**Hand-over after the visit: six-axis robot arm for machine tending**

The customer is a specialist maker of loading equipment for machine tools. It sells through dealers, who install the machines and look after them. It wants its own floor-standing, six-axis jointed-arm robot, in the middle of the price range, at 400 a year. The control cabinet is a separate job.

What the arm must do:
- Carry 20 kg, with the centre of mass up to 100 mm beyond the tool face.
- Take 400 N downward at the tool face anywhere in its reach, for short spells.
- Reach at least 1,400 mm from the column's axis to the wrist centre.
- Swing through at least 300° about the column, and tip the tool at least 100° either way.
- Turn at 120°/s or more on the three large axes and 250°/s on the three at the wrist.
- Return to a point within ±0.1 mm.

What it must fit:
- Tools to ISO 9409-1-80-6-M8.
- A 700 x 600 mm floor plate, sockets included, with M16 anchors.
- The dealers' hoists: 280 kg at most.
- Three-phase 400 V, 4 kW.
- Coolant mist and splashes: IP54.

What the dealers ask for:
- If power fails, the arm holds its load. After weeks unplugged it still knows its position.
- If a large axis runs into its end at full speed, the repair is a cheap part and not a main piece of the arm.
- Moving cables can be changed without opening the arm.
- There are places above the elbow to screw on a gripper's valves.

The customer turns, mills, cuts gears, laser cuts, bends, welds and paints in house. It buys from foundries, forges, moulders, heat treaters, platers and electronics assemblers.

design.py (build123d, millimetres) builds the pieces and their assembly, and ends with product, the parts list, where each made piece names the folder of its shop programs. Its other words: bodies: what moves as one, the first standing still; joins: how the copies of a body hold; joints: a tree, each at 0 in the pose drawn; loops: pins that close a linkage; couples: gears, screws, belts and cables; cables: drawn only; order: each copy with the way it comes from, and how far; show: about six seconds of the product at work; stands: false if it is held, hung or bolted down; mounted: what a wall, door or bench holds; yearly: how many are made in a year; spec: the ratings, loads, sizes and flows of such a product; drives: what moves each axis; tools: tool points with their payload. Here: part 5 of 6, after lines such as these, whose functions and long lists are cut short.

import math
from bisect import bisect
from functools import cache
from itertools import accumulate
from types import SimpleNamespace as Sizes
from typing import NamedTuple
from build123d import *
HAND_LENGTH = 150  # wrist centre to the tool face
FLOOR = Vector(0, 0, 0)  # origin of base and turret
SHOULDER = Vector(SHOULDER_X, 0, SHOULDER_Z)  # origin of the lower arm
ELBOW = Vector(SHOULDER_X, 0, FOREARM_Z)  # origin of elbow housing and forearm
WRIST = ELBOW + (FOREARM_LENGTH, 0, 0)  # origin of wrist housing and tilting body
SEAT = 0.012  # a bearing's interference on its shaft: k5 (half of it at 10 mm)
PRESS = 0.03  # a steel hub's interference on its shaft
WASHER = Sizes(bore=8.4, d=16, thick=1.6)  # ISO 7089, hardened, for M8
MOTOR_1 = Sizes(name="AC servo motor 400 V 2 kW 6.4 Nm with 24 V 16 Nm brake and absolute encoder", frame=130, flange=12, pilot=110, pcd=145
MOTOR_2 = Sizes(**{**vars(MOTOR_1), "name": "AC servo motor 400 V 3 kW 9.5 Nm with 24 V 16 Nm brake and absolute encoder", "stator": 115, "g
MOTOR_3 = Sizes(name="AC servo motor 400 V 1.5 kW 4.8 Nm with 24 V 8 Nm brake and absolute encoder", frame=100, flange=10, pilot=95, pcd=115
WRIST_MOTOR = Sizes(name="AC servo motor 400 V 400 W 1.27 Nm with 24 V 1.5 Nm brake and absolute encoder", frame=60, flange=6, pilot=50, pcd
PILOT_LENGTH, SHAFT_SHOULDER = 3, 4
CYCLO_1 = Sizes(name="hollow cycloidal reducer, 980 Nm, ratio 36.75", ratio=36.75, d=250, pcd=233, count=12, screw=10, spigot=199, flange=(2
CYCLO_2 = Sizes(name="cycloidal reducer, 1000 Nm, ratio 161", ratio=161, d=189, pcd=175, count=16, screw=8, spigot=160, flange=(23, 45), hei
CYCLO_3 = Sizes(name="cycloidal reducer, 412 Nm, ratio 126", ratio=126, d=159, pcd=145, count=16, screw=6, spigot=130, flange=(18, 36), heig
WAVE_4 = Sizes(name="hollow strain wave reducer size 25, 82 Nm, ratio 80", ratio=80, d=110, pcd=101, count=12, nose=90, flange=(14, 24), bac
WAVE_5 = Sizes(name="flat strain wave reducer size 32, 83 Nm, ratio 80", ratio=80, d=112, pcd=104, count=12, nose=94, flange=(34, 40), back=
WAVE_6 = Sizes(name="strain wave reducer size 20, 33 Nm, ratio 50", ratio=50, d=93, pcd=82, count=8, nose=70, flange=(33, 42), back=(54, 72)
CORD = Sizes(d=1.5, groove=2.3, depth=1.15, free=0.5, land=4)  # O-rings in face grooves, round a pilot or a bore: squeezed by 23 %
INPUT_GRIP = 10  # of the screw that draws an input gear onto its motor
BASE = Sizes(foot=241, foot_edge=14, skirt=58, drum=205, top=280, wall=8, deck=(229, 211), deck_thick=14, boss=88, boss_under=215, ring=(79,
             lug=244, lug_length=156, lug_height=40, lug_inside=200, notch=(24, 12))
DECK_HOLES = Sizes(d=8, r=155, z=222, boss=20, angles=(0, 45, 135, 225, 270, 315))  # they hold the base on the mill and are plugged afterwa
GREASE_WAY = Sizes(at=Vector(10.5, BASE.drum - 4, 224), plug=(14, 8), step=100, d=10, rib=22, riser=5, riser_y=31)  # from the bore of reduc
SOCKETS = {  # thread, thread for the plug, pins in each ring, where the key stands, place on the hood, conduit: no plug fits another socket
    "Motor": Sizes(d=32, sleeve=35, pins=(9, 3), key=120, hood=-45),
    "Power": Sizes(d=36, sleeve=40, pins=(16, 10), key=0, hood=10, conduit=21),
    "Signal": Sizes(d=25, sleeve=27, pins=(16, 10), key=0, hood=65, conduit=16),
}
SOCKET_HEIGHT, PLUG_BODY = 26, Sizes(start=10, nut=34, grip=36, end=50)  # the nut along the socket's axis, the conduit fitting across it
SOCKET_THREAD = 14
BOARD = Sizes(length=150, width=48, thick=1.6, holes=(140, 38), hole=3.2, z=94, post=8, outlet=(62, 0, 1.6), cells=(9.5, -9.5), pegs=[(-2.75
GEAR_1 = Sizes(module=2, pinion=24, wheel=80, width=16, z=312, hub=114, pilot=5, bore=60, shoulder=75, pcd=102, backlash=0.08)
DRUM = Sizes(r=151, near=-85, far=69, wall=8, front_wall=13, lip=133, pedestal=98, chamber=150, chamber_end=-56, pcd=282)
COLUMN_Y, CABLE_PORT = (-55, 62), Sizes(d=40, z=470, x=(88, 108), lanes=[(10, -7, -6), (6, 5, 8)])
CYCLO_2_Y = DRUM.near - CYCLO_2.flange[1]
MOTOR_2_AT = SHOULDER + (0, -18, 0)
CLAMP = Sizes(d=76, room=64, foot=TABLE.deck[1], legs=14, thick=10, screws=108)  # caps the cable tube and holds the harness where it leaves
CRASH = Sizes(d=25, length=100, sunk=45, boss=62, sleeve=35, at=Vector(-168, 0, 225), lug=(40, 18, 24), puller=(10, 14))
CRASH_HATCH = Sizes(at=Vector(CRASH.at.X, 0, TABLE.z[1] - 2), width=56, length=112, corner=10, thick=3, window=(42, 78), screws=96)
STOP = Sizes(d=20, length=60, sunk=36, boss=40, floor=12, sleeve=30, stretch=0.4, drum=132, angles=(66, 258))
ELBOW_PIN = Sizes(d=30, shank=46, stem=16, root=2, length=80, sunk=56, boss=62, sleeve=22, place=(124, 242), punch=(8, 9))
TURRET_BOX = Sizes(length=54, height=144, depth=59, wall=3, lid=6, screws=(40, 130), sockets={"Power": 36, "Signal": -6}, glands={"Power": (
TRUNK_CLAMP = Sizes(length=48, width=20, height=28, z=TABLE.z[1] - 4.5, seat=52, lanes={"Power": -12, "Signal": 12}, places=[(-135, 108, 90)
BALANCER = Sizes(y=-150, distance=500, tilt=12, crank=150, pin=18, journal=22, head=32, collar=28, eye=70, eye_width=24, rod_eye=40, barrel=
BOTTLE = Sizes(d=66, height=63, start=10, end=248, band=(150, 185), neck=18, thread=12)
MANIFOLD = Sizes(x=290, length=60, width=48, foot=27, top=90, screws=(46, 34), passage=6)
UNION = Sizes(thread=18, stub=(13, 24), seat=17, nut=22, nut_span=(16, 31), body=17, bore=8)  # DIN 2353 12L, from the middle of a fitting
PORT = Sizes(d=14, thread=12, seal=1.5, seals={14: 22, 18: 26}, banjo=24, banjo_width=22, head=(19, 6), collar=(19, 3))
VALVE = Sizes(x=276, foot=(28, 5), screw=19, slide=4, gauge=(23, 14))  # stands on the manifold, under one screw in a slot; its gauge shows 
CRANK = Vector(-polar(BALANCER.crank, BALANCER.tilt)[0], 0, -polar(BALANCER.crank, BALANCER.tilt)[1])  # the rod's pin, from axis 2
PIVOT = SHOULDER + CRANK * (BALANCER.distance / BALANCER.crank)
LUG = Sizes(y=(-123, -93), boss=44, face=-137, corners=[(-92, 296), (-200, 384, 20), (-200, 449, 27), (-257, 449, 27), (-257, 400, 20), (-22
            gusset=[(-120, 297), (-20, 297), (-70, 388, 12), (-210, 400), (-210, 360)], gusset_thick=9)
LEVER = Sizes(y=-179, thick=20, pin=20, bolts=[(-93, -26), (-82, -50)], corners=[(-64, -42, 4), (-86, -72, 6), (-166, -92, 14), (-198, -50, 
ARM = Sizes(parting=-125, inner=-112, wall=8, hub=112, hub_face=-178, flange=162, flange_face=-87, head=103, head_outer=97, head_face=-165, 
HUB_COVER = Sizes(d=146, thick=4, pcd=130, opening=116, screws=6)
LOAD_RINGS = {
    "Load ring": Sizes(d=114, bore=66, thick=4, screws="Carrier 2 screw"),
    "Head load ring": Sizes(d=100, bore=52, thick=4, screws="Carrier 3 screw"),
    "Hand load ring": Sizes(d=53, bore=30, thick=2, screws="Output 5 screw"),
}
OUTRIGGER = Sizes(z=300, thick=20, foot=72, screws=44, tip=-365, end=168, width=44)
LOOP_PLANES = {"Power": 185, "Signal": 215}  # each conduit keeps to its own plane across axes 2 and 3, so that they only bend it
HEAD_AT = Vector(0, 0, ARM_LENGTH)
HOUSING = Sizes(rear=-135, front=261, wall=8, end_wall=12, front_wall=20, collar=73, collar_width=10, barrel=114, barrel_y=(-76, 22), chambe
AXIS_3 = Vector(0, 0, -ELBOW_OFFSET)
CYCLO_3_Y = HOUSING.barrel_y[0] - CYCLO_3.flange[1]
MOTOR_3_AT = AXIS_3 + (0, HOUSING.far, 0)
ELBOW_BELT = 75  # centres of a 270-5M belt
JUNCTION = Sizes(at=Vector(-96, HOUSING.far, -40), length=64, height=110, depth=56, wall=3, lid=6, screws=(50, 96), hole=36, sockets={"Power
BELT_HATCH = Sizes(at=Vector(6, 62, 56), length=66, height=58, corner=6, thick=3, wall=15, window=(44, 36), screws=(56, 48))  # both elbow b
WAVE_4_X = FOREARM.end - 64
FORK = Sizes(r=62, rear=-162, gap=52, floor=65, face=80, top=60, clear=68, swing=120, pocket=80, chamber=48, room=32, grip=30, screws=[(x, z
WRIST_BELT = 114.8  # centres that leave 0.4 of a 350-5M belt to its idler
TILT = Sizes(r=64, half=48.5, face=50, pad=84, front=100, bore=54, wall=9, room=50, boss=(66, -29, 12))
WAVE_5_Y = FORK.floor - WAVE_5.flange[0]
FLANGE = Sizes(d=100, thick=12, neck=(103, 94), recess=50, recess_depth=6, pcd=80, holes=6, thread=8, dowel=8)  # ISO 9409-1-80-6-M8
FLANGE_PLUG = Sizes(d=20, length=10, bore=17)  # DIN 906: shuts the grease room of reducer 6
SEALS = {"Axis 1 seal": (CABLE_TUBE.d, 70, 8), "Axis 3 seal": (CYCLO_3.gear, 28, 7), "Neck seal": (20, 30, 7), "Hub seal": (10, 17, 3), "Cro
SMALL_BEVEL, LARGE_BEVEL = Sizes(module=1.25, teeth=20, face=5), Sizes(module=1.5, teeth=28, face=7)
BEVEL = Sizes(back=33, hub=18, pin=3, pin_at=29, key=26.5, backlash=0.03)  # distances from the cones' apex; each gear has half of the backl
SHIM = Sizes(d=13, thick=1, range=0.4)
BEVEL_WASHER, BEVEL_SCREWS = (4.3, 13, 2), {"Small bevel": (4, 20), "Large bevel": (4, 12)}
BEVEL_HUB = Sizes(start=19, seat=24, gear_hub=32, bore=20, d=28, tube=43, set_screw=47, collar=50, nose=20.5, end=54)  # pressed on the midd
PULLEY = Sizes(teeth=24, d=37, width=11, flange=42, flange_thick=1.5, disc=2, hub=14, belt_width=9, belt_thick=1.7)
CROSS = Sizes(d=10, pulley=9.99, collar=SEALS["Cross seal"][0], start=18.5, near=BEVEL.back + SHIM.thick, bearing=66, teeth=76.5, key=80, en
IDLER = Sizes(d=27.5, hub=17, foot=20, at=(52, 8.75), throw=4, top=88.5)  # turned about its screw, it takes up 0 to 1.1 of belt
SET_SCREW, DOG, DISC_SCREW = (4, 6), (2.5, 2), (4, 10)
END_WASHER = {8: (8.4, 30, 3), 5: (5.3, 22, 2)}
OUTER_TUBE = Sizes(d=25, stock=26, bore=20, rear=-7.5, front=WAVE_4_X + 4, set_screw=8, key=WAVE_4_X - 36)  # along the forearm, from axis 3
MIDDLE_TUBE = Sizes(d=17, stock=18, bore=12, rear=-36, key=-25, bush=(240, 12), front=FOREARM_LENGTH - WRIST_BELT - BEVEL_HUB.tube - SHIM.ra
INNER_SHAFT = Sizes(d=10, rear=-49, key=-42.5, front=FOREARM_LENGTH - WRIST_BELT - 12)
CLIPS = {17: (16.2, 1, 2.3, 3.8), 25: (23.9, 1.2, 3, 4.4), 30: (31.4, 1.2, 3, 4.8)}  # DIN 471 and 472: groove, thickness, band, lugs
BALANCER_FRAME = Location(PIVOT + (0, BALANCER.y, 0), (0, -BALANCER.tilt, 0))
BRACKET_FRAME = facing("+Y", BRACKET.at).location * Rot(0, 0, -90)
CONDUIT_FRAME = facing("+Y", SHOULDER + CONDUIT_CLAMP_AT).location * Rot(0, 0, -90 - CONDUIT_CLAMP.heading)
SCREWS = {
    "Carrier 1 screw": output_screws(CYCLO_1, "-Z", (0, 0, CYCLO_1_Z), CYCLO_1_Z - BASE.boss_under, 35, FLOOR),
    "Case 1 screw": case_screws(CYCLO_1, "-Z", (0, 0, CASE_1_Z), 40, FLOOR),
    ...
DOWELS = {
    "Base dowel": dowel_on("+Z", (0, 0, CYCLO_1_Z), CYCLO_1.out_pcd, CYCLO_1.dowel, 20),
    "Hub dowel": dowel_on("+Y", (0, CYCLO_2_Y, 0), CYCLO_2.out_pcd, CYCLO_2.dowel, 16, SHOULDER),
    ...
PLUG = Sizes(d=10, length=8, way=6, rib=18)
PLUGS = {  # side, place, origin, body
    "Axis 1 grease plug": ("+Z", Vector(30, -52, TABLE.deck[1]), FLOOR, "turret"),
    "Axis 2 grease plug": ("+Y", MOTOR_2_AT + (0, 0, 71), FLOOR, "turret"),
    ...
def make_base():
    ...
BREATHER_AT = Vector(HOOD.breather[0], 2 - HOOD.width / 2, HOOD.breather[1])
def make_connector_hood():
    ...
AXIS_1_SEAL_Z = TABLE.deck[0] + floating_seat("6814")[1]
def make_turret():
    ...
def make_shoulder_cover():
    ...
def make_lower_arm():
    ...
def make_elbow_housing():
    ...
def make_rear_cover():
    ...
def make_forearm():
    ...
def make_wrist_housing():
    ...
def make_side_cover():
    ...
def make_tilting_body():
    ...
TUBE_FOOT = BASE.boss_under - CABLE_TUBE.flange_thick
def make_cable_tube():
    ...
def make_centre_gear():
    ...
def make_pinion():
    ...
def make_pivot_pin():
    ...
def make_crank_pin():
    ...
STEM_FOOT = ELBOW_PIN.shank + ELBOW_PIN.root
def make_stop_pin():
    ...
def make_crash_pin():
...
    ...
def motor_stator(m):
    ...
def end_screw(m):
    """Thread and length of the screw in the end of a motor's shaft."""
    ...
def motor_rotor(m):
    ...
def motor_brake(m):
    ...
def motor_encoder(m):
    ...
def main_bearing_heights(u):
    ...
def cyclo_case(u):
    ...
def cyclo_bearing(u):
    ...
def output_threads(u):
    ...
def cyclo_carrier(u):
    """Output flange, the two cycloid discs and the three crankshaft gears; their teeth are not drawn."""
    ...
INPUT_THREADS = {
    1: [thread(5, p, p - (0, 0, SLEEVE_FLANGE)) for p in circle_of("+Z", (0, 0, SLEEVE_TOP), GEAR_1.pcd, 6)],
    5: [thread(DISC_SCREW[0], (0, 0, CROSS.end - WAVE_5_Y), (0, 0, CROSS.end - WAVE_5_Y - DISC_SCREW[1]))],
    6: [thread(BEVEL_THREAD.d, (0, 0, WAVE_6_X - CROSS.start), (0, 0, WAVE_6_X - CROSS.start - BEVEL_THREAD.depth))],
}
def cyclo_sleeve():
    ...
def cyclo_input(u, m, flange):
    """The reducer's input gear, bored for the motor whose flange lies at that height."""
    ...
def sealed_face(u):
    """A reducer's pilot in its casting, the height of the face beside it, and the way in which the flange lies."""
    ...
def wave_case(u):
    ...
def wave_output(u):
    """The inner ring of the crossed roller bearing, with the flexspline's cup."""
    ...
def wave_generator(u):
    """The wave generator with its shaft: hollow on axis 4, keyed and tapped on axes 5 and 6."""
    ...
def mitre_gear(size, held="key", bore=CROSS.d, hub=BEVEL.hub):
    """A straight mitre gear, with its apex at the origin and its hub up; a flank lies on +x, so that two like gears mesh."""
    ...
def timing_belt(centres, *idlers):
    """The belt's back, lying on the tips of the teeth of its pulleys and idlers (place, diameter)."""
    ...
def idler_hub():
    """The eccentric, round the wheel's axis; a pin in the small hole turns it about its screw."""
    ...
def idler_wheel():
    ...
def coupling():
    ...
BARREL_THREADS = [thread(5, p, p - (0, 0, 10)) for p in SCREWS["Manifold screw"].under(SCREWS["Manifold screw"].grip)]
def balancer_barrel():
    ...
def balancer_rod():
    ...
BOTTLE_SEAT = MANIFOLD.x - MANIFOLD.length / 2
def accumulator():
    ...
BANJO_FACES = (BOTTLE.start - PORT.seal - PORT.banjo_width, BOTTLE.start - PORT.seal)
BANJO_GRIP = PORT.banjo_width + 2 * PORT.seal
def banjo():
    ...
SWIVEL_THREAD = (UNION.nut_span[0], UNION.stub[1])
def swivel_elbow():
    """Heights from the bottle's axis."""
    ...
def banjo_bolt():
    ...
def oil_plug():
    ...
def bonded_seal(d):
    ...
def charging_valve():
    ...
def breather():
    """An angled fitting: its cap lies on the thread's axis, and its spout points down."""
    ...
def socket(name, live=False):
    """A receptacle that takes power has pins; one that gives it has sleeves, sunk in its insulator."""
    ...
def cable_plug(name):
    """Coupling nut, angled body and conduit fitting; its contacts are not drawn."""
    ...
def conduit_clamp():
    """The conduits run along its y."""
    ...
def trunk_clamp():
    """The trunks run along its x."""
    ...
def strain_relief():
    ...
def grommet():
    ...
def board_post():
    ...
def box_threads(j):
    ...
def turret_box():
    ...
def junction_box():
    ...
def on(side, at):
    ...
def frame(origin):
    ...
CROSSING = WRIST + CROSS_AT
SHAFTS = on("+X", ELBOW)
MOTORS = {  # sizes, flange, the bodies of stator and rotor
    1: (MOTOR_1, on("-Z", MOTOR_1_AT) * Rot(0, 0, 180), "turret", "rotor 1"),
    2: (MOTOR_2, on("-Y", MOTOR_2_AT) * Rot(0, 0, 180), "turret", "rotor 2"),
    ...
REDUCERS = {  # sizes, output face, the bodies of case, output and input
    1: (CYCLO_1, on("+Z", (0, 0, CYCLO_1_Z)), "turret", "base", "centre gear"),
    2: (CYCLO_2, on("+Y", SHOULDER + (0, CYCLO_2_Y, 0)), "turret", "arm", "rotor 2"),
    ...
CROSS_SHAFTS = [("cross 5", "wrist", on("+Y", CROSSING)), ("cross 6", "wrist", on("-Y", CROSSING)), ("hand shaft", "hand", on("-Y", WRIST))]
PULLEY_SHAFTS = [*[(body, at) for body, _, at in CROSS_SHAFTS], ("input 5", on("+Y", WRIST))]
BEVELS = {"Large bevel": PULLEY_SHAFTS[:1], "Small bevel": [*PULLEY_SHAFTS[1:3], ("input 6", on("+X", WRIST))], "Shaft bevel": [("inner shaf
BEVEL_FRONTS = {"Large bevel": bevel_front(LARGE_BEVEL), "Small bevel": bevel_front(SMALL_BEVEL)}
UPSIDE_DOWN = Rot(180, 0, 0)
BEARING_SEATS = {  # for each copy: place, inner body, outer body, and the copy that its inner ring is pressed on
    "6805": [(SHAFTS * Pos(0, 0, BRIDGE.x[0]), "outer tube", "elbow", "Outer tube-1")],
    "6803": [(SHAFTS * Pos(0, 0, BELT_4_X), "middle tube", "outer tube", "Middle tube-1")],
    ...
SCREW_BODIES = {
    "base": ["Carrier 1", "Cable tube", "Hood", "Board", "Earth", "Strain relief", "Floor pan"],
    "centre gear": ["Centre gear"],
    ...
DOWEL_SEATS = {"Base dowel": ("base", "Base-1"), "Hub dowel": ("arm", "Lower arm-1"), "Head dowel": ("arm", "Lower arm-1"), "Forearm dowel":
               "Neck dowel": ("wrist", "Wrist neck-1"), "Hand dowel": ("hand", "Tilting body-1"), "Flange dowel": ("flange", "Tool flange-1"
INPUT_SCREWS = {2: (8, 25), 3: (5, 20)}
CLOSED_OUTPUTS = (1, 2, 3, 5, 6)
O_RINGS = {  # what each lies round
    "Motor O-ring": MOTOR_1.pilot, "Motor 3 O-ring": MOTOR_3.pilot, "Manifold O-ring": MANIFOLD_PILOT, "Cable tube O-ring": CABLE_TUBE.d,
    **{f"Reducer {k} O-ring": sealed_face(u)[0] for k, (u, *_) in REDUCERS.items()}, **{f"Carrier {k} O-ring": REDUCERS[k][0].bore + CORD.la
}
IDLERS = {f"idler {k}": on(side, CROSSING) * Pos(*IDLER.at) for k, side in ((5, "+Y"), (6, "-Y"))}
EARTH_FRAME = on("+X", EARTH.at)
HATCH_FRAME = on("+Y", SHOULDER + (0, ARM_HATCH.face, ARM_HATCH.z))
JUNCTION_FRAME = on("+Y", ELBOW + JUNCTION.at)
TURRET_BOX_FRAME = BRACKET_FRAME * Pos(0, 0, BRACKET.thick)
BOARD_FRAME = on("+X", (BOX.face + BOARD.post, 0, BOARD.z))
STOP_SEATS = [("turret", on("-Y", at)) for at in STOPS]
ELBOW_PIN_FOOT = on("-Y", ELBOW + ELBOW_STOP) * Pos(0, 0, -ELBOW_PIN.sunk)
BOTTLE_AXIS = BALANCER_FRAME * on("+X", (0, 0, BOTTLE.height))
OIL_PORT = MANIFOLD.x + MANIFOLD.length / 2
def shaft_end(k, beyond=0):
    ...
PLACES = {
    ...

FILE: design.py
    "Crash pin": [("base", Pos(CRASH.at - (0, 0, CRASH.sunk)))],
    "Crash sleeve": [("base", Pos(CRASH.at))],
    "Earth lug": [("base", EARTH_FRAME)],
    "Breather": [("base", on("-Y", BREATHER_AT))],
    "Board post": [("base", on("+X", p)) for p in SCREWS["Board screw"].under(BOARD.thick + BOARD.post)],
    "Battery board": [("base", BOARD_FRAME)],
    "Cable tube": [("base", Pos(0, 0, TUBE_FOOT))],
    "Turret": [("turret", Location())],
    "Axis 1 seal": [("turret", Pos(0, 0, AXIS_1_SEAL_Z))],
    "Centre gear": [("centre gear", Pos(0, 0, GEAR_1.z))],
    "Pinion": [("rotor 1", MOTORS[1][1] * Pos(0, 0, SHAFT_SHOULDER))],
    "Pinion washer": [shaft_end(1)],
    "Pinion screw": [shaft_end(1, END_WASHER[8][2])],
    "Stop pin": [(body, at * Pos(0, 0, -STOP.sunk)) for body, at in STOP_SEATS],
    "Stop sleeve": STOP_SEATS,
    "Elbow pin": [("elbow", ELBOW_PIN_FOOT)],
    "Elbow sleeve": [("elbow", ELBOW_PIN_FOOT * Pos(0, 0, STEM_FOOT))],
    "Crash hatch": [("turret", Pos(CRASH_HATCH.at))],
    "Socket bracket": [("turret", BRACKET_FRAME)],
    "Turret box": [("turret", TURRET_BOX_FRAME)],
    "Trunk clamp": [("turret", Pos(x, y, TRUNK_CLAMP.z) * Rot(0, 0, turn)) for x, y, turn in TRUNK_CLAMP.places],
    "Grommet": [("turret", Location())],
    "Cable clamp": [("turret", Pos(0, 0, CLAMP.foot))],
    "Motor O-ring": [("turret", MOTORS[k][1] * Pos(0, 0, -CORD.depth / 2)) for k in (1, 2)],
    "Motor 3 O-ring": [("elbow", MOTORS[3][1] * Pos(0, 0, -CORD.depth / 2))],
    "Cable tube O-ring": [("base", Pos(0, 0, BASE.boss_under + CORD.depth / 2))],
    **{f"Carrier {k} O-ring": [(REDUCERS[k][3], REDUCERS[k][1] * Pos(0, 0, CORD.depth / 2))] for k in CLOSED_OUTPUTS},
    "Manifold O-ring": [("barrel", BALANCER_FRAME * Pos(BALANCER.port, 0, MANIFOLD.foot + CORD.depth / 2))],
    **{f"Reducer {k} O-ring": [(body, at * Pos(0, 0, sealed_face(u)[1] + sealed_face(u)[2] * CORD.depth / 2))] for k, (u, at, body, *_) in REDUCERS.items()},
    **{f"Input {k} screw": [(f"rotor {k}", MOTORS[k][1] * Pos(0, 0, MOTORS[k][0].reach + INPUT_GRIP))] for k in INPUT_SCREWS},
    "Dog screw": [*[("middle tube", on("-X", CROSSING) * on("+X", (d / 2 + SET_SCREW[1] - DOG[1], 0, z))) for d, z in ((MIDDLE_TUBE.d + SEAT, BEVEL_HUB.set_screw), (BEVEL_HUB.seat + PRESS, BEVEL.pin_at))],
                  ("outer tube", SHAFTS * on("+X", ((OUTER_TUBE.d + SEAT) / 2 + SET_SCREW[1] - DOG[1], 0, OUTER_TUBE.set_screw)))],
    "Shoulder cover": [("turret", on("+Y", SHOULDER + (0, DRUM.far, 0)))],
    "Lower arm": [("arm", Location(SHOULDER))],
    "Load ring": [("arm", on("-Y", SHOULDER + (0, CYCLO_2_Y - ARM.hub_wall, 0)))],
    "Head load ring": [("arm", on("-Y", SHOULDER + HEAD_AT + (0, CYCLO_3_Y - ARM.head_wall, 0)))],
    "Hand load ring": [("hand", on("-Y", WRIST + (0, WAVE_5_Y - TILT.wall, 0)))],
    "Hub cover": [("arm", on("-Y", SHOULDER + at + (0, face + HUB_COVER.thick, 0))) for at, face in ((FLOOR, ARM.hub_face), (HEAD_AT, ARM.head_face))],
    "Arm hatch": [("arm", HATCH_FRAME)],
    "Outrigger": [("arm", Pos(SHOULDER + (0, 0, OUTRIGGER.z)))],
    "Conduit clamp": [("arm", CONDUIT_FRAME)],
    "Lever": [("arm", on("-Y", SHOULDER + (0, LEVER.y, 0)))],
    "Crank pin": [("arm", on("-Y", SHOULDER + CRANK + (0, LUG.face, 0)))],
    "Pivot pin": [("turret", on("-Y", PIVOT + (0, LUG.face, 0)))],
    "Pivot washer": [("turret", on("+Y", PIVOT + (0, LUG.y[1], 0)))],
    "Oil plug": [("barrel", BOTTLE_AXIS * Pos(0, 0, OIL_PORT + PORT.seal))],
    "Port seal": [("barrel", BOTTLE_AXIS * Pos(0, 0, x)) for x in (OIL_PORT, BANJO_FACES[1], BANJO_FACES[0] - PORT.seal)],
    "Bottle seal": [("barrel", BOTTLE_AXIS * Pos(0, 0, BOTTLE_SEAT - PORT.seal))],
    "Banjo": [("barrel", BALANCER_FRAME)],
    "Swivel elbow": [("barrel", BALANCER_FRAME * Pos(BANJO_X, 0, BOTTLE.height))],
    "Banjo bolt": [("barrel", BOTTLE_AXIS * Pos(0, 0, BOTTLE.start - BANJO_GRIP) * UPSIDE_DOWN)],
    "Balancer barrel": [("barrel", BALANCER_FRAME)],
    "Balancer rod": [("rod", BALANCER_FRAME)],
    "Manifold": [("barrel", BALANCER_FRAME * Pos(MANIFOLD.x, 0, 0))],
    "Accumulator": [("barrel", BALANCER_FRAME)],
    "Gas pipe": [("barrel", BALANCER_FRAME)],
    "Charging valve": [("barrel", BALANCER_FRAME * Pos(VALVE.x, 0, MANIFOLD.top))],
    "Elbow housing": [("elbow", Location(ELBOW))],
    "Axis 3 seal": [("elbow", on("+Y", ELBOW + AXIS_3 + (0, HOUSING.chamber_end, 0)))],
    "Junction box": [("elbow", JUNCTION_FRAME)],
    "Belt hatch": [("elbow", on("+Y", ELBOW + BELT_HATCH.at))],

    "Rear cover": [("elbow", Location(ELBOW))],
    "Forearm": [("elbow", Location(ELBOW))],
    "Motor plate": [("elbow", MOTORS[k][1]) for k in (4, 5)],
    "Motor pulley": [(MOTORS[k][3], MOTORS[k][1] * Pos(0, 0, SHAFT_SHOULDER + MOTOR_PULLEY.length) * UPSIDE_DOWN) for k in (4, 5)],
    "Pulley washer": [shaft_end(k) for k in (4, 5)],
    "Pulley screw": [shaft_end(k, END_WASHER[5][2]) for k in (4, 5)],
    "Elbow belt": [("elbow", SHAFTS * Pos(0, 0, x) * Rot(0, 0, turn)) for x, turn in ((BELT_4_X, 90), (BELT_5_X, -90))],
    "Outer tube": [("outer tube", SHAFTS)],
    "Outer circlip": [("outer tube", SHAFTS * Pos(0, 0, WAVE_4_X))],
    "Outer pulley": [("outer tube", SHAFTS * Pos(0, 0, BELT_4_X + PULLEY.width))],
    "Middle tube": [("middle tube", SHAFTS)],
    "Middle pulley": [("middle tube", SHAFTS * Pos(0, 0, BELT_5_X + PULLEY.width))],
    "Tube circlip": [("middle tube", SHAFTS * Pos(0, 0, BELT_5_X - CLIPS[17][1]))],
    "Steady bush": [("middle tube", SHAFTS * Pos(0, 0, MIDDLE_TUBE.bush[0]))],
    "Inner shaft": [("inner shaft", SHAFTS)],
    "Coupling": [("inner shaft", SHAFTS)],
    "Key": [*[(body, SHAFTS * Pos(s.d / 2, 0, s.key)) for body, s in (("outer tube", OUTER_TUBE), ("middle tube", MIDDLE_TUBE), ("inner shaft", INNER_SHAFT))], *[(body, at * Pos(CROSS.d / 2, 0, CROSS.key)) for body, at in PULLEY_SHAFTS],
            *[(body, at * Pos(CROSS.d / 2, 0, BEVEL.key)) for name in BEVEL_FRONTS for body, at in BEVELS[name]]],
    "Wrist neck": [("wrist", on("+X", WRIST))],
    "Neck circlip": [("wrist", on("+X", WRIST) * Pos(0, 0, NECK_CLIP))],
    "Neck seal": [("wrist", on("-X", WRIST + (NECK_SEAL, 0, 0)))],
    "Wrist housing": [("wrist", Location(WRIST))],
    "Tube bevel": [("middle tube", on("-X", CROSSING))],
    "Bevel hub": [("middle tube", on("-X", CROSSING))],
    "Hub seal": [("middle tube", on("-X", CROSSING) * Pos(0, 0, BEVEL_HUB.tube - SEALS["Hub seal"][2]))],
    "Hub shim": [("middle tube", on("-X", CROSSING) * Pos(0, 0, BEVEL_HUB.end - SHIM.thick))],
    "Seal ring": [("middle tube", SHAFTS * Pos(0, 0, SEAL_RING_X))],
    "Bevel shim": [(body, at * Pos(0, 0, BEVEL.back)) for gears in BEVELS.values() for body, at in gears],
    **BEVELS,
    "Bevel washer": [(body, at * on("-Z", (0, 0, z))) for name, z in BEVEL_FRONTS.items() for body, at in BEVELS[name]],
    **{f"{name} screw": [(body, at * on("-Z", (0, 0, z - BEVEL_WASHER[2]))) for body, at in BEVELS[name]] for name, z in BEVEL_FRONTS.items()},
    "Bevel pin": [(body, at * on("+X", (-BEVEL.hub / 2, 0, BEVEL.pin_at))) for body, at in BEVELS["Shaft bevel"]],
    "Cross shaft": PULLEY_SHAFTS[:3],
    "Cartridge": [(holder, at) for _, holder, at in CROSS_SHAFTS[:2]],
    "Trunnion": [CROSS_SHAFTS[2][1:]],
    "Cross seal": [(holder, at * Pos(0, 0, CROSS_SEAL)) for _, holder, at in CROSS_SHAFTS],
    "Wrist pulley": [(body, at * Pos(0, 0, CROSS.teeth) * UPSIDE_DOWN) for body, at in PULLEY_SHAFTS],
    "Guide disc": [(body, at * Pos(0, 0, PULLEY_END)) for body, at in PULLEY_SHAFTS],
    "Disc screw": [(body, at * Pos(DISC_SCREWS.at[0])) for body, at in PULLEY_SHAFTS],
    "Wrist belt": [("wrist", on(side, CROSSING) * Pos(0, 0, CROSS.teeth)) for side in ("+Y", "-Y")],
    "Idler hub": [("wrist", at) for at in IDLERS.values()],
    "Idler wheel": list(IDLERS.items()),
    "Side cover": [("wrist", on(side, WRIST) * Pos(0, 0, FORK.face)) for side in ("+Y", "-Y")],
    "Tilting body": [("hand", Location(WRIST))],
    "Tool flange": [("flange", on("+X", WRIST))],
    "Flange plug": [("flange", on("+X", WRIST) * Pos(0, 0, HAND_LENGTH - FLANGE.recess_depth - 1))],
    **{f"{name} washer": [(body, Location((s := SCREWS[f"{name} screw"]).origin) * on(s.side, p)) for p in SCREWS[f"{name} screw"].under(WASHER.thick)] for name, body in (("Forearm", "elbow"), ("Fork", "wrist"))},
    **{f"Motor {k} {part}": [(rotor if part == "rotor" else stator, at)] for k, (_, at, stator, rotor) in MOTORS.items() for part in ("stator", "rotor", "brake", "encoder")},
    **{f"Reducer {k} {part}": [(body, at)] for k, (_, at, *bodies) in REDUCERS.items() for part, body in zip(("case", "output", "input"), bodies)},
    **{f"Reducer {k} main race": [(body, at * Pos(0, 0, z)) for z in main_bearing_heights(u)] for k, (u, at, body, *_) in REDUCERS.items() if k < 4},
    **{f"Bearing {name} {ring}": [(seat[i], seat[0]) for seat in seats] for name, seats in BEARING_SEATS.items() for i, ring in ((1, "inner"), (2, "outer"))},
    **{f"{name} screw": [(body, frame((s := SCREWS[f"{name} screw"]).origin) * on(s.side, p)) for p in SCREWS[f"{name} screw"].at] for body, names in SCREW_BODIES.items() for name in names},
    **{name: [(DOWEL_SEATS[name][0], on(p.side, p.origin + p.at) * Pos(0, 0, -p.length / 2))] for name, p in DOWELS.items()},
    **{name: [(body, on(side, origin + at))] for name, (side, at, origin, body) in PLUGS.items()},
}
for k, turn in ((2, 180), (3, 90)):
    PLACES[f"Reducer {k} input"] = [(f"rotor {k}", REDUCERS[k][1] * Rot(0, 0, turn))]


def placed(name, piece):
    return [place * piece for _, place in PLACES[name]]


def screwed(name):
    return placed(name, screw(SCREWS[name].standard, SCREWS[name].d, SCREWS[name].length))


def pinned(name):
    return placed(name, diamond_pin(DOWELS[name].d, DOWELS[name].length))


def ringed(name):
    return placed(name, o_ring(O_RINGS[name]))


def copies(*names):
    """Names of copies: all of a piece, or the one that is numbered."""
    return [copy for name in names for copy in ([f"{name}-{k + 1}" for k in range(len(PLACES[name]))] if name in PLACES else [name])]


if __name__ == "__main__":
    plug = screw("ISO4026", PLUG.d, PLUG.length)
    assembly = Compound(children=[
        *placed("Base", make_base()),  # Base
        *placed("Connector hood", make_connector_hood()),  # Connector hood
        *placed("Battery board", make_battery_board()),  # Battery board
        *placed("Cable tube", make_cable_tube()),  # Cable tube
        *placed("Turret", make_turret()),  # Turret
        *placed("Centre gear", make_centre_gear()),  # Centre gear
        *placed("Pinion", make_pinion()),  # Pinion
        *placed("Shoulder cover", make_shoulder_cover()),  # Shoulder cover
        *placed("Lower arm", make_lower_arm()),  # Lower arm
        *placed("Hub cover", make_hub_cover()),  # Hub cover
        *placed("Arm hatch", make_arm_hatch()),  # Arm hatch
        *placed("Lever", make_lever()),  # Lever
        *placed("Crank pin", make_crank_pin()),  # Crank pin
        *placed("Pivot pin", make_pivot_pin()),  # Pivot pin
        *placed("Manifold", make_manifold()),  # Manifold
        *placed("Gas pipe", make_gas_pipe()),  # Gas pipe
        *placed("Elbow housing", make_elbow_housing()),  # Elbow housing
        *placed("Rear cover", make_rear_cover()),  # Rear cover
        *placed("Forearm", make_forearm()),  # Forearm
        *placed("Motor pulley", make_motor_pulley()),  # Motor pulley
        *placed("Outer tube", make_outer_tube()),  # Outer tube
        *placed("Outer pulley", make_outer_pulley()),  # Outer pulley
        *placed("Middle tube", make_middle_tube()),  # Middle tube
        *placed("Middle pulley", make_middle_pulley()),  # Middle pulley
        *placed("Inner shaft", make_inner_shaft()),  # Inner shaft
        *placed("Wrist neck", make_wrist_neck()),  # Wrist neck
        *placed("Wrist housing", make_wrist_housing()),  # Wrist housing
        *placed("Cross shaft", make_cross_shaft()),  # Cross shaft
        *placed("Cartridge", make_cartridge()),  # Cartridge
        *placed("Trunnion", make_trunnion()),  # Trunnion
        *placed("Wrist pulley", make_wrist_pulley()),  # Wrist pulley
        *placed("Guide disc", make_guide_disc()),  # Guide disc
        *placed("Side cover", make_side_cover()),  # Side cover
        *placed("Tilting body", make_tilting_body()),  # Tilting body
        *placed("Tool flange", make_tool_flange()),  # Tool flange
        *placed("Load ring", make_load_ring()),  # Load ring
        *placed("Head load ring", make_head_load_ring()),  # Head load ring
        *placed("Hand load ring", make_hand_load_ring()),  # Hand load ring
        *placed("Bevel hub", make_bevel_hub()),  # Bevel hub
        *placed("Stop pin", make_stop_pin()),  # Stop pin
        *placed("Crash pin", make_crash_pin()),  # Crash pin
        *placed("Elbow pin", make_elbow_pin()),  # Elbow pin
        *placed("Crash hatch", make_crash_hatch()),  # Crash hatch
        *placed("Floor pan", make_floor_pan()),  # Floor pan
        *placed("Outrigger", make_outrigger()),  # Outrigger
        *placed("Socket bracket", make_socket_bracket()),  # Socket bracket
        *placed("Belt hatch", make_belt_hatch()),  # Belt hatch
        *placed("Motor plate", make_motor_plate()),  # Motor plate
        *placed("Motor 1 stator", motor_stator(MOTOR_1)),  # Motor 1 stator
        *placed("Motor 1 rotor", motor_rotor(MOTOR_1)),  # Motor 1 rotor
        *placed("Motor 1 brake", motor_brake(MOTOR_1)),  # Motor 1 brake
        *placed("Motor 1 encoder", motor_encoder(MOTOR_1)),  # Motor 1 encoder
        *placed("Motor 2 stator", motor_stator(MOTOR_2)),  # Motor 2 stator
        *placed("Motor 2 rotor", motor_rotor(MOTOR_2)),  # Motor 2 rotor
        *placed("Motor 2 brake", motor_brake(MOTOR_2)),  # Motor 2 brake
        *placed("Motor 2 encoder", motor_encoder(MOTOR_2)),  # Motor 2 encoder
        *placed("Motor 3 stator", motor_stator(MOTOR_3)),  # Motor 3 stator
        *placed("Motor 3 rotor", motor_rotor(MOTOR_3)),  # Motor 3 rotor
        *placed("Motor 3 brake", motor_brake(MOTOR_3)),  # Motor 3 brake
        *placed("Motor 3 encoder", motor_encoder(MOTOR_3)),  # Motor 3 encoder
        *placed("Motor 4 stator", motor_stator(WRIST_MOTOR)),  # Motor 4 stator
        *placed("Motor 4 rotor", motor_rotor(WRIST_MOTOR)),  # Motor 4 rotor
        *placed("Motor 4 brake", motor_brake(WRIST_MOTOR)),  # Motor 4 brake
        *placed("Motor 4 encoder", motor_encoder(WRIST_MOTOR)),  # Motor 4 encoder
        *placed("Motor 5 stator", motor_stator(WRIST_MOTOR)),  # Motor 5 stator
        *placed("Motor 5 rotor", motor_rotor(WRIST_MOTOR)),  # Motor 5 rotor
        *placed("Motor 5 brake", motor_brake(WRIST_MOTOR)),  # Motor 5 brake
        *placed("Motor 5 encoder", motor_encoder(WRIST_MOTOR)),  # Motor 5 encoder
        *placed("Motor 6 stator", motor_stator(WRIST_MOTOR)),  # Motor 6 stator
        *placed("Motor 6 rotor", motor_rotor(WRIST_MOTOR)),  # Motor 6 rotor
        *placed("Motor 6 brake", motor_brake(WRIST_MOTOR)),  # Motor 6 brake
        *placed("Motor 6 encoder", motor_encoder(WRIST_MOTOR)),  # Motor 6 encoder
        *placed("Reducer 1 case", cyclo_case(CYCLO_1)),  # Reducer 1 case
        *placed("Reducer 1 main race", cyclo_bearing(CYCLO_1)),  # Reducer 1 main race
        *placed("Reducer 1 output", cyclo_carrier(CYCLO_1)),  # Reducer 1 output
        *placed("Reducer 1 input", cyclo_sleeve()),  # Reducer 1 input
        *placed("Reducer 2 case", cyclo_case(CYCLO_2)),  # Reducer 2 case
        *placed("Reducer 2 main race", cyclo_bearing(CYCLO_2)),  # Reducer 2 main race
        *placed("Reducer 2 output", cyclo_carrier(CYCLO_2)),  # Reducer 2 output
        *placed("Reducer 2 input", cyclo_input(CYCLO_2, MOTOR_2, MOTOR_2_AT.Y - CYCLO_2_Y)),  # Reducer 2 input
        *placed("Reducer 3 case", cyclo_case(CYCLO_3)),  # Reducer 3 case
        *placed("Reducer 3 main race", cyclo_bearing(CYCLO_3)),  # Reducer 3 main race
        *placed("Reducer 3 output", cyclo_carrier(CYCLO_3)),  # Reducer 3 output
        *placed("Reducer 3 input", cyclo_input(CYCLO_3, MOTOR_3, MOTOR_3_AT.Y - CYCLO_3_Y)),  # Reducer 3 input
        *placed("Reducer 4 case", wave_case(WAVE_4)),  # Reducer 4 case
        *placed("Reducer 4 output", wave_output(WAVE_4)),  # Reducer 4 output
        *placed("Reducer 4 input", wave_generator(WAVE_4)),  # Reducer 4 input
        *placed("Reducer 5 case", wave_case(WAVE_5)),  # Reducer 5 case
        *placed("Reducer 5 output", wave_output(WAVE_5)),  # Reducer 5 output
        *placed("Reducer 5 input", wave_generator(WAVE_5)),  # Reducer 5 input
        *placed("Reducer 6 case", wave_case(WAVE_6)),  # Reducer 6 case
        *placed("Reducer 6 output", wave_output(WAVE_6)),  # Reducer 6 output
        *placed("Reducer 6 input", wave_generator(WAVE_6)),  # Reducer 6 input
        *placed("Bearing 6800 inner", bearing_ring("6800", False)),  # Bearing 6800 inner
        *placed("Bearing 6800 outer", bearing_ring("6800", True)),  # Bearing 6800 outer
        *placed("Bearing 6803 inner", bearing_ring("6803", False)),  # Bearing 6803 inner
        *placed("Bearing 6803 outer", bearing_ring("6803", True)),  # Bearing 6803 outer
        *placed("Bearing 6805 inner", bearing_ring("6805", False)),  # Bearing 6805 inner
        *placed("Bearing 6805 outer", bearing_ring("6805", True)),  # Bearing 6805 outer
        *placed("Bearing 6814 inner", bearing_ring("6814", False)),  # Bearing 6814 inner
        *placed("Bearing 6814 outer", bearing_ring("6814", True)),  # Bearing 6814 outer
        *placed("Bearing 6815 inner", bearing_ring("6815", False)),  # Bearing 6815 inner
        *placed("Bearing 6815 outer", bearing_ring("6815", True)),  # Bearing 6815 outer
        *placed("Bearing 6820 inner", bearing_ring("6820", False)),  # Bearing 6820 inner
        *placed("Bearing 6820 outer", bearing_ring("6820", True)),  # Bearing 6820 outer
        *placed("Bearing 6900 inner", bearing_ring("6900", False)),  # Bearing 6900 inner
        *placed("Bearing 6900 outer", bearing_ring("6900", True)),  # Bearing 6900 outer
        *placed("Bearing 6903 inner", bearing_ring("6903", False)),  # Bearing 6903 inner
        *placed("Bearing 6903 outer", bearing_ring("6903", True)),  # Bearing 6903 outer
        *placed("Balancer barrel", balancer_barrel()),  # Balancer barrel
        *placed("Balancer rod", balancer_rod()),  # Balancer rod
        *placed("Accumulator", accumulator()),  # Accumulator
        *placed("Charging valve", charging_valve()),  # Charging valve
        *placed("Power socket", socket("Power")),  # Power socket
        *placed("Signal socket", socket("Signal")),  # Signal socket
        *placed("Motor socket", socket("Motor")),  # Motor socket
        *placed("Power outlet", socket("Power", live=True)),  # Power outlet
        *placed("Signal outlet", socket("Signal", live=True)),  # Signal outlet
        *placed("Power loop socket", socket("Power")),  # Power loop socket
        *placed("Signal loop socket", socket("Signal")),  # Signal loop socket
        *placed("Earth lug", earth_lug()),  # Earth lug
        *placed("Breather", breather()),  # Breather
        *placed("Power plug", cable_plug("Power")),  # Power plug
        *placed("Signal plug", cable_plug("Signal")),  # Signal plug
        *placed("Power elbow plug", cable_plug("Power")),  # Power elbow plug
        *placed("Signal elbow plug", cable_plug("Signal")),  # Signal elbow plug
        *placed("Strain relief", strain_relief()),  # Strain relief
        *placed("Trunk clamp", trunk_clamp()),  # Trunk clamp
        *placed("Turret box", turret_box()),  # Turret box
        *placed("Conduit clamp", conduit_clamp()),  # Conduit clamp
        *placed("Grommet", grommet()),  # Grommet
        *placed("Junction box", junction_box()),  # Junction box
        *placed("Board post", board_post()),  # Board post
        *placed("Axis 1 seal", lip_seal("Axis 1 seal")),  # Axis 1 seal
        *placed("Axis 3 seal", lip_seal("Axis 3 seal")),  # Axis 3 seal
        *placed("Neck seal", lip_seal("Neck seal")),  # Neck seal
        *placed("Hub seal", lip_seal("Hub seal")),  # Hub seal
        *placed("Cross seal", lip_seal("Cross seal")),  # Cross seal
        *placed("Elbow belt", timing_belt(ELBOW_BELT)),  # Elbow belt
        *placed("Wrist belt", timing_belt(WRIST_BELT, (IDLER.at, IDLER.d))),  # Wrist belt
        *placed("Idler hub", idler_hub()),  # Idler hub
        *placed("Idler wheel", idler_wheel()),  # Idler wheel
        *placed("Tube bevel", mitre_gear(LARGE_BEVEL, "dog screw", BEVEL_HUB.seat, BEVEL_HUB.gear_hub)),  # Tube bevel
        *placed("Large bevel", mitre_gear(LARGE_BEVEL)),  # Large bevel
        *placed("Small bevel", mitre_gear(SMALL_BEVEL)),  # Small bevel
        *placed("Shaft bevel", mitre_gear(SMALL_BEVEL, "pin")),  # Shaft bevel
        *placed("Bevel washer", washer(*BEVEL_WASHER)),  # Bevel washer
        *placed("Large bevel screw", screw("ISO7380", *BEVEL_SCREWS["Large bevel"])),  # Large bevel screw
        *placed("Small bevel screw", screw("ISO7380", *BEVEL_SCREWS["Small bevel"])),  # Small bevel screw
        *placed("Hub shim", washer(MIDDLE_TUBE.d + 0.1, BEVEL_HUB.nose, SHIM.thick)),  # Hub shim
        *placed("Seal ring", seal_ring()),  # Seal ring
        *placed("Bevel pin", dowel(BEVEL.pin, BEVEL.hub)),  # Bevel pin
        *placed("Bevel shim", washer(CROSS.d + 0.1, SHIM.d, SHIM.thick)),  # Bevel shim
        *placed("Coupling", coupling()),  # Coupling
        *placed("Steady bush", washer(INNER_SHAFT.d + 0.1, MIDDLE_TUBE.bore - 0.03, MIDDLE_TUBE.bush[1])),  # Steady bush
        *placed("Key", parallel_key()),  # Key
        *placed("Pinion washer", washer(*END_WASHER[8])),  # Pinion washer
        *placed("Pulley washer", washer(*END_WASHER[5])),  # Pulley washer
        *placed("Pinion screw", screw("ISO4762", *end_screw(MOTOR_1))),  # Pinion screw
        *placed("Pulley screw", screw("ISO4762", *end_screw(WRIST_MOTOR))),  # Pulley screw
        *placed("Pivot washer", washer(*END_WASHER[8])),  # Pivot washer
        *placed("Forearm washer", washer(WASHER.bore, WASHER.d, WASHER.thick)),  # Forearm washer
        *placed("Fork washer", washer(WASHER.bore, WASHER.d, WASHER.thick)),  # Fork washer
        *placed("Stop sleeve", washer(STOP.d - STOP.stretch, STOP.sleeve, STOP.length - STOP.sunk)),  # Stop sleeve
        *placed("Crash sleeve", washer(CRASH.d - STOP.stretch, CRASH.sleeve, CRASH.length - CRASH.sunk)),  # Crash sleeve
        *placed("Elbow sleeve", washer(ELBOW_PIN.stem - STOP.stretch, ELBOW_PIN.sleeve, ELBOW_PIN.length - STEM_FOOT)),  # Elbow sleeve
        *placed("Oil plug", oil_plug()),  # Oil plug
        *placed("Port seal", bonded_seal(PORT.d)),  # Port seal
        *placed("Bottle seal", bonded_seal(BOTTLE.neck)),  # Bottle seal
        *placed("Banjo", banjo()),  # Banjo
        *placed("Swivel elbow", swivel_elbow()),  # Swivel elbow
        *placed("Banjo bolt", banjo_bolt()),  # Banjo bolt
        *placed("Deck plug", screw("ISO4026", DECK_HOLES.d, PLUG.length)),  # Deck plug
        *placed("Cable clamp", cable_clamp()),  # Cable clamp
        *placed("Input 2 screw", screw("ISO4762", *INPUT_SCREWS[2])),  # Input 2 screw
        *placed("Input 3 screw", screw("ISO4762", *INPUT_SCREWS[3])),  # Input 3 screw
        *placed("Disc screw", screw("ISO7380", *DISC_SCREW)),  # Disc screw
        *placed("Dog screw", screw("ISO4028", *SET_SCREW)),  # Dog screw
        *placed("Outer circlip", circlip(25)),  # Outer circlip
        *placed("Tube circlip", circlip(17)),  # Tube circlip
        *placed("Neck circlip", circlip(30, inside=True)),  # Neck circlip
        *placed("Axis 1 grease plug", plug),  # Axis 1 grease plug
        *placed("Axis 1 drain plug", screw("DIN906", *GREASE_WAY.plug)),  # Axis 1 drain plug
        *placed("Axis 2 grease plug", plug),  # Axis 2 grease plug
        *placed("Axis 3 grease plug", plug),  # Axis 3 grease plug
        *placed("Wrist grease plug", plug),  # Wrist grease plug
        *placed("Wrist drain plug", plug),  # Wrist drain plug
        *placed("Hand grease plug", plug),  # Hand grease plug
        *placed("Hand drain plug", plug),  # Hand drain plug
        *placed("Axis 2 drain plug", plug),  # Axis 2 drain plug
        *placed("Axis 3 drain plug", plug),  # Axis 3 drain plug
        *placed("Flange plug", screw("DIN906", FLANGE_PLUG.d, FLANGE_PLUG.length)),  # Flange plug
        *ringed("Motor O-ring"),  # Motor O-ring
        *ringed("Motor 3 O-ring"),  # Motor 3 O-ring
        *ringed("Manifold O-ring"),  # Manifold O-ring
        *ringed("Cable tube O-ring"),  # Cable tube O-ring
        *ringed("Reducer 1 O-ring"),  # Reducer 1 O-ring
        *ringed("Reducer 2 O-ring"),  # Reducer 2 O-ring
        *ringed("Reducer 3 O-ring"),  # Reducer 3 O-ring
        *ringed("Reducer 4 O-ring"),  # Reducer 4 O-ring
        *ringed("Reducer 5 O-ring"),  # Reducer 5 O-ring
        *ringed("Reducer 6 O-ring"),  # Reducer 6 O-ring
        *ringed("Carrier 1 O-ring"),  # Carrier 1 O-ring
        *ringed("Carrier 2 O-ring"),  # Carrier 2 O-ring
        *ringed("Carrier 3 O-ring"),  # Carrier 3 O-ring
        *ringed("Carrier 5 O-ring"),  # Carrier 5 O-ring
        *ringed("Carrier 6 O-ring"),  # Carrier 6 O-ring
        *pinned("Base dowel"),  # Base dowel
        *pinned("Hub dowel"),  # Hub dowel
        *pinned("Head dowel"),  # Head dowel
        *pinned("Forearm dowel"),  # Forearm dowel
        *pinned("Fork dowel"),  # Fork dowel
        *pinned("Neck dowel"),  # Neck dowel
        *pinned("Hand dowel"),  # Hand dowel
        *pinned("Flange dowel"),  # Flange dowel
        *screwed("Carrier 1 screw"),  # Carrier 1 screw
        *screwed("Case 1 screw"),  # Case 1 screw
        *screwed("Cable tube screw"),  # Cable tube screw
        *screwed("Centre gear screw"),  # Centre gear screw
        *screwed("Hood screw"),  # Hood screw
        *screwed("Board screw"),  # Board screw
        *screwed("Earth screw"),  # Earth screw
        *screwed("Clamp screw"),  # Clamp screw
        *screwed("Crash hatch screw"),  # Crash hatch screw
        *screwed("Floor pan screw"),  # Floor pan screw
        *screwed("Strain relief screw"),  # Strain relief screw
        *screwed("Trunk clamp screw"),  # Trunk clamp screw
        *screwed("Turret box screw"),  # Turret box screw
        *screwed("Motor 1 screw"),  # Motor 1 screw
        *screwed("Motor 2 screw"),  # Motor 2 screw
        *screwed("Case 2 screw"),  # Case 2 screw
        *screwed("Shoulder cover screw"),  # Shoulder cover screw
        *screwed("Carrier 2 screw"),  # Carrier 2 screw
        *screwed("Carrier 3 screw"),  # Carrier 3 screw
        *screwed("Hub cover screw"),  # Hub cover screw
        *screwed("Head cover screw"),  # Head cover screw
        *screwed("Lever screw"),  # Lever screw
        *screwed("Hatch screw"),  # Hatch screw
        *screwed("Outrigger screw"),  # Outrigger screw
        *screwed("Conduit clamp screw"),  # Conduit clamp screw
        *screwed("Bracket screw"),  # Bracket screw
        *screwed("Belt hatch screw"),  # Belt hatch screw
        *screwed("Valve screw"),  # Valve screw
        *screwed("Manifold screw"),  # Manifold screw
        *screwed("Pivot screw"),  # Pivot screw
        *screwed("Case 3 screw"),  # Case 3 screw
        *screwed("Motor 3 screw"),  # Motor 3 screw
        *screwed("Motor 4 screw"),  # Motor 4 screw
        *screwed("Motor 5 screw"),  # Motor 5 screw
        *screwed("Motor 6 screw"),  # Motor 6 screw
        *screwed("Plate 4 screw"),  # Plate 4 screw
        *screwed("Plate 5 screw"),  # Plate 5 screw
        *screwed("Junction box screw"),  # Junction box screw
        *screwed("Rear cover screw"),  # Rear cover screw
        *screwed("Forearm screw"),  # Forearm screw
        *screwed("Case 4 screw"),  # Case 4 screw
        *screwed("Neck screw"),  # Neck screw
        *screwed("Fork screw"),  # Fork screw
        *screwed("Cartridge 5 screw"),  # Cartridge 5 screw
        *screwed("Cartridge 6 screw"),  # Cartridge 6 screw
        *screwed("Case 5 screw"),  # Case 5 screw
        *screwed("Output 5 screw"),  # Output 5 screw
        *screwed("Trunnion screw"),  # Trunnion screw
        *screwed("Case 6 screw"),  # Case 6 screw
        *screwed("Flange screw"),  # Flange screw
        *screwed("Idler 5 screw"),  # Idler 5 screw
        *screwed("Idler 6 screw"),  # Idler 6 screw
        *screwed("Near cover screw"),  # Near cover screw
        *screwed("Far cover screw"),  # Far cover screw
    ])


# ---------------------------------------------------------------- the product
GREY, BLACK, STEEL = "#6b6b6b paint", "black paint", "steel"
ALLOY, BAR = "aluminium A356", "aluminium 6061-T6"


def made(name, material, finish):
    return {name: {"folder": name.lower().replace(" ", "_"), "material": material, "finish": finish}}


def bought(name, what, grams=None, material="steel", finish=STEEL, **words):
    return {name: {"bought": what, "material": material, "finish": finish, **({"grams": grams} if grams else {}), **words}}


def motor_pieces(k):
    m = MOTORS[k][0]
    d, length = end_screw(m)
    parts = zip(("stator", "rotor", "brake", "encoder"), m.grams, (BLACK, STEEL, BLACK, "dark red plastic"))
    return {key: value for part, grams, finish in parts for key, value in bought(f"Motor {k} {part}", m.name, grams, finish=finish, **({"threads": [thread(d, (0, 0, m.reach), (0, 0, m.reach - length - 2))]} if part == "rotor" else {})).items()}


def reducer_pieces(k):
    u = REDUCERS[k][0]
    case, output, races, inlet = u.grams
    return {**bought(f"Reducer {k} case", u.name, case + races * (k > 3), finish="blackened steel"), **bought(f"Reducer {k} output", u.name, output, threads=output_threads(u)),
            **bought(f"Reducer {k} input", u.name, inlet, **({"threads": INPUT_THREADS[k]} if k in INPUT_THREADS else {})), **(bought(f"Reducer {k} main race", u.name, races / 2) if k < 4 else {})}


def male(d, length):
    return [thread(d, (0, 0, 0), (0, 0, -length), True)]


def socket_pieces(name, ratings, grams, plug_grams=None):
    """The hood's sockets take the cabinet's plugs, which are left out; the loop's own plugs are screwed on. The live side of every pair has the touch-safe sleeves."""
    s = SOCKETS[name]
    pins, sleeves, foot = f"{sum(s.pins)} crimp pins, {ratings}", f"{sum(s.pins)} touch-safe crimp sleeves, {ratings}", male(s.d, SOCKET_THREAD)
    pieces = bought(f"{name} socket", f"keyed {name.lower()} receptacle M{s.d}, {pins}", grams, "brass", "nickel", threads=foot)
    for fixed, free, own, other in (("outlet", "plug", sleeves, pins), ("loop socket", "elbow plug", pins, sleeves)) if name in LOOP_PLANES else ():
        pieces |= bought(f"{name} {fixed}", f"keyed {name.lower()} receptacle M{s.d}, {own}", grams, "brass", "nickel", threads=[*foot, thread(s.sleeve, (0, 0, SOCKET_HEIGHT), (0, 0, 6), True)])
        pieces |= bought(f"{name} {free}", f"keyed {name.lower()} plug M{s.sleeve} with adjustable angled body and fitting for {s.conduit} mm corrugated conduit, {other}", plug_grams, "aluminium", "nickel",
                         threads=[thread(s.sleeve, (0, 0, PLUG_BODY.start), (0, 0, SOCKET_HEIGHT))])
    return pieces


CYLINDER = "single-acting hydraulic pull cylinder 40/18 x 250, 160 bar, with vented cap end and bushed eyes"
TENSIONER = "eccentric belt tensioner with 18 tooth HTD 5M idler on a ball bearing"
HARD_WASHER = "hardened washer ISO 7089 8, 300 HV"
PIECES = {
    **made("Base", "cast iron", GREY), **made("Turret", "ductile iron", GREY),
    **{key: value for name in ("Connector hood", "Shoulder cover", "Lower arm", "Elbow housing", "Rear cover", "Forearm", "Wrist housing", "Side cover", "Tilting body") for key, value in made(name, ALLOY, GREY).items()},
    **{key: value for name in ("Hub cover", "Arm hatch", "Belt hatch", "Crash hatch", "Outrigger", "Socket bracket", "Lever", "Wrist neck") for key, value in made(name, BAR, GREY).items()},
    **{key: value for name in ("Motor pulley", "Cartridge", "Trunnion", "Floor pan") for key, value in made(name, BAR, "aluminium").items()},
    **{key: value for name in ("Cable tube", "Outer tube", "Middle tube", *LOAD_RINGS, "Motor plate", "Outer pulley", "Middle pulley", "Wrist pulley", "Bevel hub") for key, value in made(name, "steel C45", "blackened steel").items()},
    **{key: value for name in ("Pivot pin", "Crank pin") for key, value in made(name, "alloy steel 42CrMo4", "blackened steel").items()}, **made("Cross shaft", "alloy steel 42CrMo4", STEEL),
    **{key: value for name in ("Stop pin", "Crash pin", "Elbow pin") for key, value in made(name, "structural steel S355", "blackened steel").items()},
    **made("Centre gear", "case-hardening steel 16MnCr5", STEEL), **made("Pinion", "case-hardening steel 16MnCr5", STEEL), **made("Inner shaft", "hardened shaft steel", STEEL),
    **made("Tool flange", "steel C45", GREY), **made("Manifold", "steel C45", GREY), **made("Gas pipe", "mild steel S235", GREY), **made("Guide disc", "stainless steel 304", "stainless steel"), **made("Battery board", "FR4", "green"),
    **{key: value for k in MOTORS for key, value in {**motor_pieces(k), **reducer_pieces(k)}.items()},
    **bought("Balancer barrel", CYLINDER, 2600, finish=GREY, threads=BARREL_THREADS), **bought("Balancer rod", CYLINDER, 950, finish="chrome"),
    **bought("Accumulator", "nitrogen bladder accumulator 0.5 l, 210 bar", 2000, finish=GREY,
             threads=[thread(BOTTLE.neck, (BOTTLE_SEAT, 0, BOTTLE.height), (BOTTLE_SEAT + BOTTLE.thread, 0, BOTTLE.height), True), thread(PORT.d, (BOTTLE.start, 0, BOTTLE.height), (BOTTLE.start + PORT.thread + 2, 0, BOTTLE.height))]),
    **bought("Charging valve", "gas charging valve with 60 bar gauge and 12 mm cutting ring fitting", 110, finish=GREY),
    **bought("Banjo", "banjo fitting DIN 2353 12L for M14", finish=GREY, threads=[thread(UNION.thread, *[(BANJO_X, 0, BOTTLE.height + z) for z in UNION.stub], True)]),
    **bought("Swivel elbow", "swivel nut elbow DIN 2353 12L, with cutting ring and union nut", finish=GREY, threads=[thread(UNION.thread, *[(0, 0, z) for z in SWIVEL_THREAD])]),
    **bought("Banjo bolt", "hollow bolt M14 x 1.5 of a 12L banjo fitting", finish=GREY, threads=[thread(PORT.d, (0, 0, 2 - BANJO_GRIP), (0, 0, -BANJO_GRIP - PORT.thread), True)]),
    **bought("Oil plug", "collar plug DIN 908 M14 x 1.5", threads=male(PORT.d, PORT.thread)), **bought("Port seal", "bonded seal M14"), **bought("Bottle seal", "bonded seal M18"),
    **socket_pieces("Motor", "600 V 20 A a pin, 40 A peak", 120), **socket_pieces("Power", "600 V 13 A a pin, 30 A peak", 150, 180), **socket_pieces("Signal", "60 V 3 A a pin", 70, 120),
    **bought("Conduit clamp", "split clamp block for two corrugated conduits", material="PA6", finish="black plastic"),
    **bought("Grommet", f"split grommet {CABLE_PORT.d} for two cables", material="rubber NBR", finish="black rubber"),
    **bought("Earth lug", "ring terminal M5 for a 2.5 mm2 earth wire", material="copper", finish="nickel"),
    **bought("Breather", "breather and drain plug M8", 25, "brass", GREY, threads=male(8, 6)),
    **{key: value for name, pin in (("Stop", STOP), ("Crash", CRASH)) for key, value in bought(f"{name} sleeve", f"polyurethane buffer sleeve {pin.d} x {pin.sleeve} x {pin.length - pin.sunk}", material="TPU", finish="yellow rubber").items()},
    **bought("Elbow sleeve", f"polyurethane buffer sleeve {ELBOW_PIN.stem} x {ELBOW_PIN.sleeve} x {ELBOW_PIN.length - STEM_FOOT}", material="TPU", finish="yellow rubber"),
    **{name: {"bought": f"ORING {pilot + 2 * CORD.free:g}x{CORD.d}"} for name, pilot in O_RINGS.items()},
    **{f"Input {k} screw": {"bought": f"ISO4762 M{d}x{length}"} for k, (d, length) in INPUT_SCREWS.items()},

    "Disc screw": {"bought": "ISO7380 M{}x{}".format(*DISC_SCREW)}, **bought("Dog screw", "set screw with dog point ISO 4028 M{} x {}".format(*SET_SCREW), finish="blackened steel", threads=male(SET_SCREW[0], SET_SCREW[1] - DOG[1])),
    **bought("Idler hub", TENSIONER, 25), **bought("Idler wheel", TENSIONER, 12, "aluminium", "aluminium"),
    **bought("Cable clamp", "split cap with sealing strain relief for six cables", material="PA6", finish="black plastic"),
    **bought("Junction box", "connector housing 110 x 64 x 56, IP65, with two glands", 330, "aluminium", GREY, threads=box_threads(JUNCTION)),
    **bought("Turret box", "connector housing 144 x 54 x 59, IP65, with two strain relief glands and an earth terminal", 450, "aluminium", GREY, threads=box_threads(TURRET_BOX)),
    **bought("Trunk clamp", "split twin clamp for two cables", material="PA6", finish="black plastic"), **bought("Strain relief", "split strain relief bar for six cables", material="PA6", finish="black plastic"),
    **bought("Board post", "hexagon spacer M3 x 8, male and female", material="brass", finish="brass", threads=[*male(3, 5), thread(3, (0, 0, BOARD.post), (0, 0, BOARD.post - 6))]),
    **{key: value for name, sizes in SEALS.items() for key, value in bought(name, "radial shaft seal {} x {} x {}".format(*sizes), material="rubber NBR" if name == "Axis 1 seal" else "rubber FKM", finish="black rubber").items()},
    **{key: value for name, (d, length) in (("Flange plug", (FLANGE_PLUG.d, FLANGE_PLUG.length)), ("Axis 1 drain plug", GREASE_WAY.plug))
       for key, value in bought(name, f"taper thread plug DIN 906 M{d} x 1.5", finish="blackened steel", threads=male(d, length)).items()},
